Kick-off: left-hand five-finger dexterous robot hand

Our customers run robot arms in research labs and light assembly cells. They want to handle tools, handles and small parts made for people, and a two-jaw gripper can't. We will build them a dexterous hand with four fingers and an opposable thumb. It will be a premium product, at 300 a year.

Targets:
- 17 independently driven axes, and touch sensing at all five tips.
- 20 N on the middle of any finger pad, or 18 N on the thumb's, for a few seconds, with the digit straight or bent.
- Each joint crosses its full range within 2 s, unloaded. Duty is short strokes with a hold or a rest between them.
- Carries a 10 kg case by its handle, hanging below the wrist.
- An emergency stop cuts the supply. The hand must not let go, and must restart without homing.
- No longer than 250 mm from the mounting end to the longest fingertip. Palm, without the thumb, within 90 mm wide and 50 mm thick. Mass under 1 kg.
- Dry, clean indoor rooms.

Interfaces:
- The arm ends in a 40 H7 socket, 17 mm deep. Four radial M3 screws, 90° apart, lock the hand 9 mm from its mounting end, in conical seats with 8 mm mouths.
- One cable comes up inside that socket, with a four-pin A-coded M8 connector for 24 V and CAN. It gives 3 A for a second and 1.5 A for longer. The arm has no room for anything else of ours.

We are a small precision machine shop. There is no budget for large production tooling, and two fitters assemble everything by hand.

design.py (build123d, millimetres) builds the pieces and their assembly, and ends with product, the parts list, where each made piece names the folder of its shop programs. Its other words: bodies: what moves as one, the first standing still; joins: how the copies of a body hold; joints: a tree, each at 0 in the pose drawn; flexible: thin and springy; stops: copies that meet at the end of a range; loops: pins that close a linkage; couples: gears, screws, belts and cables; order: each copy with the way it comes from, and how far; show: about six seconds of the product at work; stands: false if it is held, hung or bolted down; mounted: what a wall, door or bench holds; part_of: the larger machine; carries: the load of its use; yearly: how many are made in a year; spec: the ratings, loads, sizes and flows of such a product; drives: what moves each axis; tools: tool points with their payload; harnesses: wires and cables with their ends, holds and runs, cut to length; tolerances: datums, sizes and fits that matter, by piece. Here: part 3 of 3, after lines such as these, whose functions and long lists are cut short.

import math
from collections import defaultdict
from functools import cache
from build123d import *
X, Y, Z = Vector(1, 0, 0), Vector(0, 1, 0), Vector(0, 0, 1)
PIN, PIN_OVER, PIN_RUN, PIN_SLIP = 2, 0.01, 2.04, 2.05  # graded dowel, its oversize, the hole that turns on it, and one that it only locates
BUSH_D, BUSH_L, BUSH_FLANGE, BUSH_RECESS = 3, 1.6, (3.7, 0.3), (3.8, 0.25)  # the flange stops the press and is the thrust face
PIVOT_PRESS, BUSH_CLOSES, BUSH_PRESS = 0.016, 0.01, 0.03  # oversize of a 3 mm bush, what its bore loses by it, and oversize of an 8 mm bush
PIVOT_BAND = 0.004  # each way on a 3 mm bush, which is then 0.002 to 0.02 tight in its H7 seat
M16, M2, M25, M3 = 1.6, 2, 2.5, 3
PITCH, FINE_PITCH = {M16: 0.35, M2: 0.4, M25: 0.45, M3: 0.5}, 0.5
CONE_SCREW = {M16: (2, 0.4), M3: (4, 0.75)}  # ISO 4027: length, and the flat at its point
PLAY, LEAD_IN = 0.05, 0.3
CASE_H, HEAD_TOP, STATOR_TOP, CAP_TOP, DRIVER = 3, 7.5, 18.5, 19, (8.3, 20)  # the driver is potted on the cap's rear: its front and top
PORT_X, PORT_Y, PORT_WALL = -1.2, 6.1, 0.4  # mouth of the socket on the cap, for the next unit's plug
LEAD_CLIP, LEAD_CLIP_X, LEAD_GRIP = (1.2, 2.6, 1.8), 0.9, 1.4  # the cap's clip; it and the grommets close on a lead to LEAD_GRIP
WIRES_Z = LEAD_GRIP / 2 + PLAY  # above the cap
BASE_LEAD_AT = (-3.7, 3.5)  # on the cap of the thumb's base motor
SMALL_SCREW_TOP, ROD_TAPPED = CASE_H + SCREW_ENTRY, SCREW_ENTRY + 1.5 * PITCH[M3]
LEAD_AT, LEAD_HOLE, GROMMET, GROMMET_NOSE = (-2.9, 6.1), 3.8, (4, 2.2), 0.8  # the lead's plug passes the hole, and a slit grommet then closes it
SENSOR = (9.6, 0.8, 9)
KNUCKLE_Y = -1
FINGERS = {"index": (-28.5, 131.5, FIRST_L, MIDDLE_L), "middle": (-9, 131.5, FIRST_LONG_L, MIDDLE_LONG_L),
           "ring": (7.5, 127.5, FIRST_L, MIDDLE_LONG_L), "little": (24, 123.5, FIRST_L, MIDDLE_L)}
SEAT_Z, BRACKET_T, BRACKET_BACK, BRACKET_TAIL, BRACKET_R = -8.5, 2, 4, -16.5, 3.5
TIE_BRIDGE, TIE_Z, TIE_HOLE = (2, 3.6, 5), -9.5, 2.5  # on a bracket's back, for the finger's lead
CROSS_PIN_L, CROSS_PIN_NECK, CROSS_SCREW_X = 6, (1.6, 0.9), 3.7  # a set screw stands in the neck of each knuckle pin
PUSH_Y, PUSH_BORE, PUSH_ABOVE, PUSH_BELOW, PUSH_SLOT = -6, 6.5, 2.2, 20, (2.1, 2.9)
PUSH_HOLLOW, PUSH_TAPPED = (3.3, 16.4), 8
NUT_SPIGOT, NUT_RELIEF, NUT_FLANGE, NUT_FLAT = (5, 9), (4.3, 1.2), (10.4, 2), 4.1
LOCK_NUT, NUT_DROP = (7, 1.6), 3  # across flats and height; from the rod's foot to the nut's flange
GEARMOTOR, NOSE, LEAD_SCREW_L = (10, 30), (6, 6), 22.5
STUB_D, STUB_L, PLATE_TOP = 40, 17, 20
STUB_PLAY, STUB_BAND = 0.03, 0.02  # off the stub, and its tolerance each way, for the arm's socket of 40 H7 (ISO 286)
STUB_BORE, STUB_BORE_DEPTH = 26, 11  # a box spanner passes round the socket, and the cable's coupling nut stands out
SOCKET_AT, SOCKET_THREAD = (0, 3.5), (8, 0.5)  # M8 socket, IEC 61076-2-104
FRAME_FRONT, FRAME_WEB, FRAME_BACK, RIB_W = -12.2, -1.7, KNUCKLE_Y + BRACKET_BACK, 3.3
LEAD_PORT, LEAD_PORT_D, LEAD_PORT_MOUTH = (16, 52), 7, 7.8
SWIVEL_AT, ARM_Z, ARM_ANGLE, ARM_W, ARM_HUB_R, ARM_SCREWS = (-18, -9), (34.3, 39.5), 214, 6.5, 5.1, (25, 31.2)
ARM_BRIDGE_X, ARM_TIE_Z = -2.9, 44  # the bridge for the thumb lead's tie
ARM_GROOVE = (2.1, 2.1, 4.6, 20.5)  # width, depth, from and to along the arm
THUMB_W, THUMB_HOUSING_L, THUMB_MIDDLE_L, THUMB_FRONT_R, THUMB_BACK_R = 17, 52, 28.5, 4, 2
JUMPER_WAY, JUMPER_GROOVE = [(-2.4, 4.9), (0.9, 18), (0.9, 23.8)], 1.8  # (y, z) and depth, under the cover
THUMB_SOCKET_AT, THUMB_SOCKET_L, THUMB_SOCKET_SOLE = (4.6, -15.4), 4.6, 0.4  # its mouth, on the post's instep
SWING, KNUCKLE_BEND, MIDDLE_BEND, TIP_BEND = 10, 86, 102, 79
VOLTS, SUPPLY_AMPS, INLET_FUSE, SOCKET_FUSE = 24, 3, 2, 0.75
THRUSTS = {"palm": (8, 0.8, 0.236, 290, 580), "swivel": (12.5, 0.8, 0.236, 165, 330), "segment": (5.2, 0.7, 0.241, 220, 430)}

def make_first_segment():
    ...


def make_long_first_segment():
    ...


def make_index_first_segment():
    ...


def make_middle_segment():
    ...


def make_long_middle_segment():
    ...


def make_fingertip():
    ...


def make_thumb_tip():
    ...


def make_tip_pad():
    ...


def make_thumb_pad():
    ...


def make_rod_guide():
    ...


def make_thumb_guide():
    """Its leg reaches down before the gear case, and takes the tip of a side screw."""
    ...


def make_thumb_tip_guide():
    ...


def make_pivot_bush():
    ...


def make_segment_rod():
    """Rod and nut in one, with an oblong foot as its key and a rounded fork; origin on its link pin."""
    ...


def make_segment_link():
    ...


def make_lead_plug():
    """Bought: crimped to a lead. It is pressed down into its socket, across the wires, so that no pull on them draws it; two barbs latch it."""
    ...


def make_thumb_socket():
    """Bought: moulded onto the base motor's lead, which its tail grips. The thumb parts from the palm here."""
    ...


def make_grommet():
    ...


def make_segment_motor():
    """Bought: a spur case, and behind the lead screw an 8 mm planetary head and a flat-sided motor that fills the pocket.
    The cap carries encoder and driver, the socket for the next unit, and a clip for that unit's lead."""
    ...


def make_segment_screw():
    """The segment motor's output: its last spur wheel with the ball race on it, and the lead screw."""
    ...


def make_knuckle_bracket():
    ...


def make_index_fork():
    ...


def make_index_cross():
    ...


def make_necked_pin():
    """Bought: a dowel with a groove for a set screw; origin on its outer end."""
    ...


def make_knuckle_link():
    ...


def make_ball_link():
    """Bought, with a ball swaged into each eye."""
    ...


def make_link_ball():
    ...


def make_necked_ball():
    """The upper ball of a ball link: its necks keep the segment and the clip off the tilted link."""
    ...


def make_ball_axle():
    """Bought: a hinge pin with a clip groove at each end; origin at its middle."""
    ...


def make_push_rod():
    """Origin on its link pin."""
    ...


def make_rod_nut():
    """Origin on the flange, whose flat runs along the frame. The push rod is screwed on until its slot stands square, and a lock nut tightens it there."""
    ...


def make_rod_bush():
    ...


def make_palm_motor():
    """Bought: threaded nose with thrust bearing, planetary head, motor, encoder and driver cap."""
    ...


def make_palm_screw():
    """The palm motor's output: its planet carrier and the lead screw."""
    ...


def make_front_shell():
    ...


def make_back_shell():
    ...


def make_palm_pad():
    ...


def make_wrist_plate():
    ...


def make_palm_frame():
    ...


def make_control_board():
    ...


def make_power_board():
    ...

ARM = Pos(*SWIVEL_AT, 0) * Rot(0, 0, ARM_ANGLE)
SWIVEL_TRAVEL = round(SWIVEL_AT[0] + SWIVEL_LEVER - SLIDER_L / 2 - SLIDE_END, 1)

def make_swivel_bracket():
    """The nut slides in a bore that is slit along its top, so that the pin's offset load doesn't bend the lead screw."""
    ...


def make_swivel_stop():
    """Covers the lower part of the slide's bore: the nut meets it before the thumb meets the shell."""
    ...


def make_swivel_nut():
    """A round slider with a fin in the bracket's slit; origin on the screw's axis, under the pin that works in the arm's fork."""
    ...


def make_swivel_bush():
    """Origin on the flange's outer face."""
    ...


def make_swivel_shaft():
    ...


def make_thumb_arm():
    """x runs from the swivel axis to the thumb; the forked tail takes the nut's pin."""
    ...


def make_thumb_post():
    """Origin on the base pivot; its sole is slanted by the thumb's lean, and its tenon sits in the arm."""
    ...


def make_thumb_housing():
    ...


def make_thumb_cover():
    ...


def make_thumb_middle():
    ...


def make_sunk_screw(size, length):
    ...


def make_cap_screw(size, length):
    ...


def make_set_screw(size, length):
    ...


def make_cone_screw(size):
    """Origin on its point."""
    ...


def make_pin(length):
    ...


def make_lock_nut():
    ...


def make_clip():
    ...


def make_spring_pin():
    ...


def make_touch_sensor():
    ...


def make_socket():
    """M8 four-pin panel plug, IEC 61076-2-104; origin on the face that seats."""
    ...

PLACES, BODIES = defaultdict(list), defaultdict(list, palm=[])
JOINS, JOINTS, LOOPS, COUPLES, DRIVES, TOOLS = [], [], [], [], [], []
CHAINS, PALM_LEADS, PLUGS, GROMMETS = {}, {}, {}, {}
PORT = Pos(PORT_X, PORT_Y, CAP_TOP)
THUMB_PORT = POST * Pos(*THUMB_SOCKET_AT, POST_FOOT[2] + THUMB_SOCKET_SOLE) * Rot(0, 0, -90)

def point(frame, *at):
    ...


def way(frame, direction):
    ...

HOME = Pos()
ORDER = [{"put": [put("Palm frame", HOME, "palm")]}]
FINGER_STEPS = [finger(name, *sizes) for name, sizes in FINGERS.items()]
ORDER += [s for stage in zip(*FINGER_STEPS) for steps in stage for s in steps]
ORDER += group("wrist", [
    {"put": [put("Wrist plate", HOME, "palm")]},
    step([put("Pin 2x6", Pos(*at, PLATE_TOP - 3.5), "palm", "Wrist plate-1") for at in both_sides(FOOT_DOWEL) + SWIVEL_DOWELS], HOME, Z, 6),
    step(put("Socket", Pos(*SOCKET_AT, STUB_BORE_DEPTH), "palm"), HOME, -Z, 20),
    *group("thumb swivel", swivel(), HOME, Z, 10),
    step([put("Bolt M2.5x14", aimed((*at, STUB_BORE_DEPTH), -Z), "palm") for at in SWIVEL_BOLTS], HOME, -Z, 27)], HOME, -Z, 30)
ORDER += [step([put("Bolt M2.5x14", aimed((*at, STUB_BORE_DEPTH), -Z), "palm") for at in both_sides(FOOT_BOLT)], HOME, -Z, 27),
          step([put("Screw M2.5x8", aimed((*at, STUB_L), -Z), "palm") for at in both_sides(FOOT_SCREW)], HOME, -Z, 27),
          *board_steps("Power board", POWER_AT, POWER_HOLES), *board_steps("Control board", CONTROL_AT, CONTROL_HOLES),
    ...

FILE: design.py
# ======================================================================== wiring
# 24 V comes with CAN from the host through the M8 socket to the power board: fuse, series diode, clamps and hold-up capacitors. The host's stop button cuts it.
# It goes on to the control board, which makes its own 3.3 V and hands the 24 V to eleven sockets.
# Each fuse is below all that it feeds: the slow 2 A before contacts of 3 A and wires of 3.8 A, each fast 0.75 A before contacts and wires of 1 A or more.
# Six motors in the palm have a socket each. Each digit has one for a chain through its two or three segment motors to its touch sensor.
# Winding currents, rated and peak, from THRUSTS: palm 0.36 and 0.72 A, swivel 0.32 and 0.64 A, segment 0.21 and 0.4 A. With the limits of RATINGS,
# a finger's chain takes 0.6 A at peak, and the thumb's is held to 0.7 A. The drivers chop, so the supply gives these currents only at full speed.
# A drive that grips stands still and takes its copper loss (16 ohms): 0.8 A for the whole hand at its ratings, and 0.9 A with all five tip loads.
# The controller slows the drives to keep within 3 A for a second and 1.5 A for longer, which takes nothing off their force.
# Drivers and encoders sit in the motors' caps. There are no brakes: the lead screws lock themselves, and hold a grip with no current.
# Below 19 V each driver shorts its windings and takes only 5 mA. The diode keeps the hold-up charge from the host, so encoders and buses live 40 ms more:
# the motors stand after 20, and are polled in 5. The controller, behind a diode and a store of its own, then has over 0.1 s to save all 17 counts.
# The counts are first set with the hand empty, at a quarter of the rated current, against stops just past the ranges: a digit's joints bend
# until segment meets segment or frame, the thumb's base rod comes down on its gear case, the index rods rise until their lock nuts meet the frame,
# and the swivel's nut runs up to its stop plate.
# A "lead" is potted into its motor or sensor by their maker. In a digit it ends in a plug for the unit below, so nothing is soldered there.
# Sockets on the control board, by their x in the hand
LOWER_SOCKETS = {"index outer": -32.4, "index inner": -25.4, "thumb": -18.4, "middle knuckle": -11.4, "ring knuckle": -4.4, "little knuckle": 18.9, "thumb swivel": 25.9}
UPPER_SOCKETS = {name: x + 1.9 for name, (x, *_) in FINGERS.items()}
SOCKET_REFS = {name: f"J{k}" for k, name in enumerate([*LOWER_SOCKETS, *UPPER_SOCKETS], 2)}
BUS_OF = {name: "BUS_A" if name.startswith(("thumb", "index")) else "BUS_B" for name in SOCKET_REFS}
RAIL_OF = {name: f"+24V_{ref}" for name, ref in SOCKET_REFS.items()}
INLET_NETS = ["+24V_IN", "CANH", "GND", "CANL"]  # pins 1 to 4 of an A-coded M8, to CiA 303-1
FUSED_NETS = ["+24V", *INLET_NETS[1:]]
INLET_X = 7.2
# The swivel motor is screwed home by its nose, so its side lead stands at any angle, and is long enough to pass round it.
LEAD_L = {"index outer": 53, "index inner": 41, "middle knuckle": 37, "ring knuckle": 52, "little knuckle": 44, "thumb swivel": 56}
FINGER_LEAD_L = {"index": (18, 27), "middle": (18, 29), "ring": (14, 25), "little": (10, 25)}  # to the tie behind the knuckle, and on to the motor
THUMB_LEAD_L, THUMB_LEAD_BEDS, BASE_LEAD_L, SUPPLY_LEAD_L, BOARD_LEAD_L = (40, 15, 14), (8, 13), 15, 19, 21
JUMPER_L = {(False, 1): 27, (False, 2): 16, (True, 0): 37, (True, 1): 16, (True, 2): 16}  # from the clip on, by thumb or finger, and joint
JUMPER_LOOP = [(4, 2.4, -1.3), (0.5, 2.4, 1)]  # from the pivot


def rated_amps(kind):
    speed, efficiency, arm, thrust, _ = THRUSTS[kind]
    return round(thrust * arm / 1000 * 2 * math.pi * speed / PITCH[M3] / efficiency / VOLTS, 2)


def sleeved(*via):
    return {"via": list(via), "cover": "sleeve"}


def bus_lead(name, chain, ends, runs, amps, after, holds=None):
    first, last = ends
    wires = [[net, f"{first}.{pin}", f"{last}.{pin}", f"AWG30 flex PTFE {colour}", load]
             for pin, (net, colour, load) in enumerate(((RAIL_OF[chain], "brown", amps), ("GND", "black", amps), (BUS_OF[chain], "grey", 0.01)), 1)]
    return {"name": name.capitalize(), "after": after, "ends": ends, "holds": holds or {}, "runs": runs, "wires": wires}


def wire_end(copy, frame, at, out, row=X):
    return {"on": copy, "by": "lead", "at": point(frame, *at), "out": way(frame, out), "row": way(frame, row), "pitch": 0.8, "fitted_in_place": True}


def bedded(copy, frame, at, along):
    """A hold in a bead of silicone adhesive."""
    return {"by": "glue", "on": copy, "at": point(frame, *at), "along": way(frame, along)}


def plug(name):
    return {"board": "Control board-1", "ref": SOCKET_REFS[name], "keyed": "any socket serves: each drive has its address"}


def lead_port(side, aside=0):
    return [side * LEAD_PORT[0] + aside, (FRAME_WEB + FRAME_BACK) / 2, LEAD_PORT[1]]


def plug_end(socket, port):
    return {**wire_end(PLUGS[socket], port, (0, 0, WIRES_Z), X, Y), "after": PLUGS[socket]}

def jumper(name, k, lower, upper):
    """A unit's lead to the socket of the one below: under the thumb's cover (k = 0), or across a middle joint (1) or tip joint (2).
    There it is held by its grommet and by the clip on the cap, and only the loop between them, behind the pin, moves."""
    (motor, case), axis = lower, f"{name} {('base', 'middle joint', 'tip joint')[k]}"
    ends = {"plug": plug_end(motor, case * PORT), "unit": wire_end(*upper, (LEAD_AT[0], -SENSOR[1] / 2 if k == 2 else LEAD_AT[1], 0), -Z)}
    holds = {"clip": {"by": motor, "at": point(case, LEAD_CLIP_X, PORT_Y, CAP_TOP + WIRES_Z), "along": way(case, X), "after": PLUGS[motor]}}
    run = ["plug", round(LEAD_CLIP_X - PORT_X, 2), "clip", JUMPER_L[name == "thumb", k]]
    if k == 0:
        run += [point(PLACES["Thumb housing"][0], (JUMPER_GROOVE - THUMB_W) / 2, *at) for at in JUMPER_WAY]
    else:
        copy, place = GROMMETS[axis]
        holds["grommet"] = {"by": copy, "at": point(place, 0, 0, 0.3), "along": way(place, Z), "after": copy}
        pivot = next(j["at"] for j in JOINTS if j["name"] == axis)
        run += [point(Pos(*pivot), *way(case, Vector(at))) for at in JUMPER_LOOP]
        run += ["grommet", round(math.dist(holds["grommet"]["at"], ends["unit"]["at"]), 2)]
    return bus_lead(axis + " jumper", name, ends, [[*run, "unit"]], rated_amps("segment") * (2 - k) + 0.01, upper[0], holds)


def thumb_leads(motor):
    """From the board down the swivel's axis, tied to the arm's bridge and bedded in its groove, to a plug at the post.
    The thumb comes with the socket for it, and with the loop from there to its base motor's cap."""
    holds = {"bridge": {"tie": "Thumb arm-1", "at": point(ARM, ARM_BRIDGE_X + 1.1, 0, ARM_TIE_Z), "along": [0, 0, -1]}}
    for bed, x in zip(("groove", "slot"), THUMB_LEAD_BEDS):
        holds[bed] = bedded("Thumb arm-1", ARM, (x, 0, ARM_Z[1] - ARM_GROOVE[1] + 1), X)
    (to_bridge, to_groove, to_plug), amps = THUMB_LEAD_L, 3 * rated_amps("segment")
    runs = [sleeved("board", to_bridge, lead_port(-1), "bridge"),
            ["bridge", to_groove, "groove", THUMB_LEAD_BEDS[1] - THUMB_LEAD_BEDS[0], "slot", to_plug, "plug"]]
    yield bus_lead("thumb lead", "thumb", {"board": plug("thumb"), "plug": plug_end("Thumb socket-1", THUMB_PORT)}, runs, amps, "Control board-1", holds)
    ends = {"socket": wire_end("Thumb socket-1", THUMB_PORT, (-THUMB_SOCKET_L, -0.8, WIRES_Z), -X, Y), "motor": wire_end(*motor, (*BASE_LEAD_AT, CAP_TOP), Z)}
    yield bus_lead("thumb base lead", "thumb", ends, [["socket", BASE_LEAD_L, "motor"]], amps, "Thumb socket-1")


def finger_lead(name, motor):
    """Threaded through its segment before its housing goes on, and tied to the back of the knuckle's bracket, so that only the loop above it moves."""
    knuckle = Pos(FINGERS[name][0], KNUCKLE_Y, FINGERS[name][1])
    bracket = "Index fork-1" if name == "index" else f"Knuckle bracket-{list(FINGERS).index(name)}"
    holds = {"bracket": {"tie": bracket, "at": point(knuckle, 0, BRACKET_BACK + BRACKET_T + TIE_BRIDGE[1] + 1.1, TIE_Z), "along": [0, 0, 1]}}
    ends, (fixed, loop) = {"board": {**plug(name), "fitted_in_place": True}, "motor": wire_end(*motor, (*LEAD_AT, 0), -Z)}, FINGER_LEAD_L[name]
    run = ["board", fixed, "bracket", loop, point(knuckle, -3.5 if name == "index" else -1.5, 5, 0), "motor"]
    return bus_lead(name + " finger lead", name, ends, [sleeved(*run)], 2 * rated_amps("segment"), "Control board-1", holds)


def harnesses():
    """The leads that move are laid first; the middle knuckle's passes beside the thumb's."""
    for name, chain in CHAINS.items():
        yield from thumb_leads(chain[0]) if name == "thumb" else [finger_lead(name, chain[0])]
        for k, (lower, upper) in enumerate(zip(chain, chain[1:]), 4 - len(chain)):
            yield jumper(name, k, lower, upper)
    for name, (motor, seat, at, out, row) in PALM_LEADS.items():
        ends = {"board": plug(name), "motor": wire_end(motor, seat, at, out, row)}
        port = [] if name == "thumb swivel" else [lead_port(math.copysign(1, seat.position.X), 2.2 * (name == "middle knuckle"))]
        yield bus_lead(name + " lead", name, ends, [sleeved("board", LEAD_L[name], *port, "motor")], rated_amps("palm"), "Control board-1")
    cores = [("AWG24 PTFE brown", SUPPLY_AMPS), ("AWG26 PTFE white", 0.05), ("AWG24 PTFE blue", SUPPLY_AMPS), ("AWG26 PTFE black", 0.05)]
    socket = {**wire_end("Socket-1", HOME, (*SOCKET_AT, STUB_BORE_DEPTH + 5), Z), "pitch": 1.4}
    for name, nets, ends, length in (
            ("Supply lead", INLET_NETS, {"from": socket, "to": {"board": "Power board-1", "ref": "J1", "fitted_in_place": True}}, SUPPLY_LEAD_L),
            ("Board lead", FUSED_NETS, {"from": {"board": "Power board-1", "ref": "J2", "out": [0, 1, 0]}, "to": {"board": "Control board-1", "ref": "J1"}}, BOARD_LEAD_L)):
        yield {"name": name, "after": "Control board-1", "ends": ends, "runs": [{"via": ["from", length, "to"], "cover": "twisted"}],
               "wires": [[net, f"from.{pin}", f"to.{pin}", *core] for pin, (net, core) in enumerate(zip(nets, cores), 1)]}


if __name__ == "__main__":
    copies = lambda name, piece: [place * piece for place in PLACES[name]]
    assembly = Compound(children=[
        *copies("Palm frame", make_palm_frame()),  # Palm frame
        *copies("Wrist plate", make_wrist_plate()),  # Wrist plate
        *copies("Front shell", make_front_shell()),  # Front shell
        *copies("Back shell", make_back_shell()),  # Back shell
        *copies("Palm pad", make_palm_pad()),  # Palm pad
        *copies("Control board", make_control_board()),  # Control board
        *copies("Power board", make_power_board()),  # Power board
        *copies("Push rod", make_push_rod()),  # Push rod
        *copies("Rod nut", make_rod_nut()),  # Rod nut
        *copies("Rod bush", make_rod_bush()),  # Rod bush
        *copies("Knuckle bracket", make_knuckle_bracket()),  # Knuckle bracket
        *copies("Knuckle link", make_knuckle_link()),  # Knuckle link
        *copies("Index fork", make_index_fork()),  # Index fork
        *copies("Index cross", make_index_cross()),  # Index cross
        *copies("Index first segment", make_index_first_segment()),  # Index first segment
        *copies("Long first segment", make_long_first_segment()),  # Long first segment
        *copies("First segment", make_first_segment()),  # First segment
        *copies("Middle segment", make_middle_segment()),  # Middle segment
        *copies("Long middle segment", make_long_middle_segment()),  # Long middle segment
        *copies("Fingertip", make_fingertip()),  # Fingertip
        *copies("Tip pad", make_tip_pad()),  # Tip pad
        *copies("Rod guide", make_rod_guide()),  # Rod guide
        *copies("Segment rod", make_segment_rod()),  # Segment rod
        *copies("Segment link", make_segment_link()),  # Segment link
        *copies("Swivel bracket", make_swivel_bracket()),  # Swivel bracket
        *copies("Swivel nut", make_swivel_nut()),  # Swivel nut
        *copies("Swivel stop", make_swivel_stop()),  # Swivel stop
        *copies("Swivel shaft", make_swivel_shaft()),  # Swivel shaft
        *copies("Thumb arm", make_thumb_arm()),  # Thumb arm
        *copies("Thumb post", make_thumb_post()),  # Thumb post
        *copies("Thumb housing", make_thumb_housing()),  # Thumb housing
        *copies("Thumb cover", make_thumb_cover()),  # Thumb cover
        *copies("Thumb middle", make_thumb_middle()),  # Thumb middle
        *copies("Thumb tip", make_thumb_tip()),  # Thumb tip
        *copies("Thumb pad", make_thumb_pad()),  # Thumb pad
        *copies("Thumb guide", make_thumb_guide()),  # Thumb guide
        *copies("Thumb tip guide", make_thumb_tip_guide()),  # Thumb tip guide
        *copies("Pivot bush", make_pivot_bush()),  # Pivot bush
        *copies("Swivel bush", make_swivel_bush()),  # Swivel bush
        *copies("Palm motor", make_palm_motor()),  # Palm motor
        *copies("Palm screw", make_palm_screw()),  # Palm screw
        *copies("Swivel motor", make_palm_motor()),  # Swivel motor
        *copies("Swivel screw", make_palm_screw()),  # Swivel screw
        *copies("Segment motor", make_segment_motor()),  # Segment motor
        *copies("Segment screw", make_segment_screw()),  # Segment screw
        *copies("Thumb base motor", make_segment_motor()),  # Thumb base motor
        *copies("Thumb base screw", make_segment_screw()),  # Thumb base screw
        *copies("Ball link", make_ball_link()),  # Ball link
        *copies("Link ball", make_link_ball()),  # Link ball
        *copies("Necked ball", make_necked_ball()),  # Necked ball
        *copies("Ball axle", make_ball_axle()),  # Ball axle
        *copies("Clip", make_clip()),  # Clip
        *copies("Lock nut", make_lock_nut()),  # Lock nut
        *copies("Lead plug", make_lead_plug()),  # Lead plug
        *copies("Thumb socket", make_thumb_socket()),  # Thumb socket
        *copies("Grommet", make_grommet()),  # Grommet
        *copies("Touch sensor", make_touch_sensor()),  # Touch sensor
        *copies("Socket", make_socket()),  # Socket
        *copies("Spring pin", make_spring_pin()),  # Spring pin
        *copies("Necked pin", make_necked_pin()),  # Necked pin
        *copies("Pin 2x4", make_pin(4)),  # Pin 2x4
        *copies("Pin 2x6", make_pin(6)),  # Pin 2x6
        *copies("Pin 2x9", make_pin(9)),  # Pin 2x9
        *copies("Pin 2x10", make_pin(10)),  # Pin 2x10
        *copies("Pin 2x16", make_pin(16)),  # Pin 2x16
        *copies("Pin 2x17", make_pin(17)),  # Pin 2x17
        *copies("Screw M1.6x4", make_sunk_screw(M16, 4)),  # Screw M1.6x4
        *copies("Screw M1.6x6", make_sunk_screw(M16, 6)),  # Screw M1.6x6
        *copies("Screw M2x6", make_sunk_screw(M2, 6)),  # Screw M2x6
        *copies("Screw M2.5x8", make_sunk_screw(M25, 8)),  # Screw M2.5x8
        *copies("Bolt M2.5x14", make_cap_screw(M25, 14)),  # Bolt M2.5x14
        *copies("Board screw", make_cap_screw(M2, 5)),  # Board screw
        *copies("Set screw", make_set_screw(M25, 3)),  # Set screw
        *copies("Cone screw M1.6", make_cone_screw(M16)),  # Cone screw M1.6
        *copies("Cone screw M3", make_cone_screw(M3)),  # Cone screw M3
    ])


def made(material, finish, *names, **more):
    return {name: {"folder": name.lower().replace(" ", "_"), "material": material, "finish": finish, **more} for name in names}


def thread(male, size, start, end):
    return {"male": male, "d": size, "pitch": PITCH.get(size, FINE_PITCH), "from": list(start), "to": list(end)}


def held_to(diameter, band, z):
    """The tolerance of a round fit about a piece's own axis."""
    return {"general": "ISO 2768-mK", "features": [{"at": [diameter / 2, 0, z], "size": [-band, band]}]}


def dowel(length, kind="miniature"):
    return {"bought": f"{kind} dowel pin 2x{length}, graded +{PIN_OVER}, hardened steel 60 HRC", "material": "bearing steel 100Cr6", "finish": "steel",
            "grams": round(0.024 * length, 2)}


def small_sunk_screw(length):
    return {"bought": f"countersunk screw M1.6x{length} A2, head to ISO 7046", "material": "stainless steel 304", "finish": "stainless steel",
            "threads": [thread(True, M16, (0, 0, -0.7), (0, 0, -length))]}


def cone_screw(size):
    length, flat = CONE_SCREW[size]
    return {"bought": f"cone-point set screw M{size}x{length} 45H, nickel plated, to ISO 4027", "material": "alloy steel 42CrMo4", "finish": "stainless steel",
            "threads": [thread(True, size, (0, 0, (size - flat) / 2), (0, 0, length))]}


# The gearmotors are finger actuators built to order, for strokes of a second with rests between; their sizes and ratings are estimates
# A segment motor is 9.7 x 8 x 11, or 0.81 cm3, and gives 0.95 mN m at its rating: 1.2 mN m a cm3, about what catalogue motors of 8 mm give.
# It then loses 0.7 W, and 2.6 W at its peak. Its output wheel (12 teeth of module 0.3, 1.4 wide, case-hardened) has 470 MPa at the root at peak thrust.
PALM_MOTOR = "brushless servo motor 10 mm, 24 V 9 W, planetary 36:1, with lead screw M3x0.5, encoder and bus driver"
SWIVEL_MOTOR = "brushless servo motor 10 mm, 24 V 8 W, planetary 16:1, with lead screw M3x0.5, encoder and bus driver, side lead"
SEGMENT_MOTOR = "brushless servo motor 10x8 mm, 24 V 5 W, geared 80:1, with parallel lead screw M3x0.5 on a thrust race, encoder and bus driver"
BASE_MOTOR = SEGMENT_MOTOR + ", lead from the cap"
BALL_LINK = "miniature double ball link, 2 mm bores at 8 mm"


def gearmotor(place, name):
    return {f"{place} motor": {"bought": name, "material": "steel", "finish": "steel", "grams": 13,
                               "threads": [thread(True, NOSE[0], (0, 0, 0), (0, 0, NOSE[1]))]},
            f"{place} screw": {"bought": name, "material": "steel", "finish": "steel", "grams": 2,
                               "threads": [thread(True, M3, (0, 0, NOSE[1]), (0, 0, NOSE[1] + LEAD_SCREW_L))]}}


def segment_gearmotor(place, name):
    return {f"{place} motor": {"bought": name, "material": "steel", "finish": "blackened steel", "grams": 7.5},
            f"{place} screw": {"bought": name, "material": "steel", "finish": "steel", "grams": 0.6,
                               "threads": [thread(True, M3, (0, 0, CASE_H + PLAY), (0, 0, SMALL_SCREW_TOP))]}}


def gesture(seconds, thumb_pose=(0, 0, 0, 0), swing=0, **fingers):
    move = {f"{name} {axis}": angle for name in FINGERS for axis, angle in zip(("knuckle", "middle joint", "tip joint"), fingers.get(name, (0, 0, 0)))}
    move.update(zip(("thumb swivel", "thumb base", "thumb middle joint", "thumb tip joint"), thumb_pose))
    return {"move": {**move, "index swing": swing}, "seconds": seconds}


product = {
    "name": "Five-finger linear-drive dexterous hand, left, 17 axes",
    "yearly": 300,
    "pieces": {
        **made("aluminium 7075-T6", "#1c1c1e anodised", "Palm frame", "Swivel bracket", "Rod guide", "Thumb guide", "Thumb tip guide"),
        **made("aluminium 7075-T6", "anodised aluminium", "Wrist plate", "Index first segment", "Long first segment", "First segment", "Middle segment",
               "Long middle segment", "Fingertip", "Thumb housing", "Thumb cover", "Thumb middle", "Thumb tip"),
        **made("aluminium 6061-T6", "anodised aluminium", "Front shell", "Back shell"),
        # 17-4PH is bought aged to H900 (44 HRC) and cut as it is
        **made("stainless steel 17-4PH", "polished stainless steel", "Push rod",
               threads=[thread(False, NUT_SPIGOT[0], (0, 0, -PUSH_BELOW), (0, 0, PUSH_TAPPED - PUSH_BELOW))]),
        **made("stainless steel 17-4PH", "polished stainless steel", "Knuckle bracket", "Knuckle link", "Index fork", "Index cross",
               "Swivel shaft", "Thumb arm", "Thumb post"),
        **made("spring steel", "nickel", "Segment link"),  # hardened strip, 45 HRC: its eyes run on their pins as a chain's do
        **made("phosphor bronze", "bronze", "Rod nut", threads=[thread(True, NUT_SPIGOT[0], (0, 0, NUT_RELIEF[1]), (0, 0, NUT_SPIGOT[1])),
                                                                thread(False, M3, (0, 0, -NUT_FLANGE[1]), (0, 0, NUT_SPIGOT[1]))]),
        **made("phosphor bronze", "bronze", "Rod bush", "Swivel nut", "Swivel bush", "Pivot bush"),
        **made("phosphor bronze", "nickel", "Segment rod"),
        **made("silicone", "#343436 rubber", "Palm pad", "Tip pad", "Thumb pad"),  # bonded with primer and silicone adhesive
        **made("FR4", "green", "Control board", "Power board"),
        **made("stainless spring steel 301", "stainless steel", "Swivel stop"),
        **gearmotor("Palm", PALM_MOTOR),
        **gearmotor("Swivel", SWIVEL_MOTOR),
        **segment_gearmotor("Segment", SEGMENT_MOTOR),
        **segment_gearmotor("Thumb base", BASE_MOTOR),
        "Ball link": {"bought": BALL_LINK, "material": "steel", "finish": "stainless steel", "grams": 0.3},
        "Link ball": {"bought": BALL_LINK, "material": "steel", "finish": "chrome", "grams": 0.1},
        "Necked ball": {"bought": BALL_LINK, "material": "steel", "finish": "chrome", "grams": 0.1},
        "Ball axle": {"bought": "hinge pin 2x18, graded +0.01, with two clip grooves, hardened steel", "material": "bearing steel 100Cr6", "finish": "steel", "grams": 0.4},
        "Clip": {"bought": "DIN6799 1.5", "finish": "stainless steel", "flexible": True},
        "Lock nut": {"bought": "thin hexagon nut M5x0.5, 7 across flats, 1.6 high", "material": "stainless steel 304", "finish": "stainless steel", "grams": 0.3,
                     "threads": [thread(False, NUT_SPIGOT[0], (0, 0, 0), (0, 0, LOCK_NUT[1]))]},
        "Lead plug": {"bought": "latching low-profile crimp plug, keyed, 3 ways at 0.8 pitch, 30 V 1.5 A", "material": "PA6", "finish": "black plastic", "grams": 0.02},
        "Thumb socket": {"bought": "low-profile cable socket, 3 ways at 0.8 pitch, 30 V 1.5 A, moulded on", "material": "PA6", "finish": "black plastic", "grams": 0.04},
        "Grommet": {"bought": "slit silicone grommet 4 x 1.4 x 2.2", "material": "silicone", "finish": "black rubber", "grams": 0.02},
        "Spring pin": {"bought": "spring pin ISO 8752 1.5x10", "material": "spring steel", "finish": "blackened steel", "grams": 0.09},
        "Touch sensor": {"bought": "piezoresistive touch sensor array 20 N with bus read-out, 24 V 3 mA", "material": "polyimide", "finish": "#b87818 plastic", "grams": 0.2},
        "Socket": {"bought": "M8 panel connector, 4 pins, A-coded, 30 V 4 A, with leads", "material": "brass", "finish": "nickel", "grams": 4,
                   "threads": [thread(True, SOCKET_THREAD[0], (0, 0, 0), (0, 0, 5))]},
        **{f"Pin 2x{length}": dowel(length) for length in (4, 6, 9, 10, 16, 17)},
        "Necked pin": dowel(CROSS_PIN_L, "necked"),
        **{f"Cone screw M{size}": cone_screw(size) for size in CONE_SCREW},
        **{f"Screw M1.6x{length}": small_sunk_screw(length) for length in (4, 6)},
        **{f"Screw {size}": {"bought": f"ISO10642 {size}"} for size in ("M2x6", "M2.5x8")},
        "Bolt M2.5x14": {"bought": "ISO4762 M2.5x14"},
        "Board screw": {"bought": "ISO4762 M2x5"},
        "Set screw": {"bought": "ISO4026 M2.5x3"},
    },
    # A tip's payload acts on the middle of its pad and is its peak force: the drives reach it for seconds, and the lead screws then hold it.
    "bodies": BODIES, "joins": JOINS, "joints": JOINTS, "loops": LOOPS, "couples": COUPLES, "drives": DRIVES, "tools": TOOLS,
    "stops": [{"joint": "thumb swivel rod", "at": SWIVEL_TRAVEL, "between": ["Swivel nut-1", "Swivel stop-1"]}],
    "tolerances": {"Wrist plate": held_to(STUB_D - STUB_PLAY, STUB_BAND, STUB_L - 1), "Pivot bush": held_to(BUSH_D + PIVOT_PRESS, PIVOT_BAND, BUSH_L / 2)},
    "order": ORDER, "harnesses": list(harnesses()),
    "show": [gesture(0.5, (0, -15, -12, 0), -SWING),  # spread
             gesture(1.2, (47, 4, 6, 6), index=(60, 22, 8)),  # pinch
             gesture(0.7, (75, -15, -10, 0), index=(20, 20, 10)),  # oppose the thumb
             gesture(1.2, (75, -15, -10, 0), **dict.fromkeys(FINGERS, (72, 88, 55))),  # close the fingers
             gesture(0.8, (75, 6, 12, 45), **dict.fromkeys(FINGERS, (72, 88, 55))),  # and the thumb over them
             gesture(0.8, (45, -18, -14, 0), **dict.fromkeys(FINGERS, (72, 88, 55))),
             gesture(1.2)],
    "stands": False, "mounted": ["Wrist plate-1"], "part_of": "robot arm",
    "carries": [{"on": ["Palm frame-1"], "newtons": 100}],
    "spec": {"grams": 850, "volts": VOLTS, "watts": VOLTS * SUPPLY_AMPS},
}
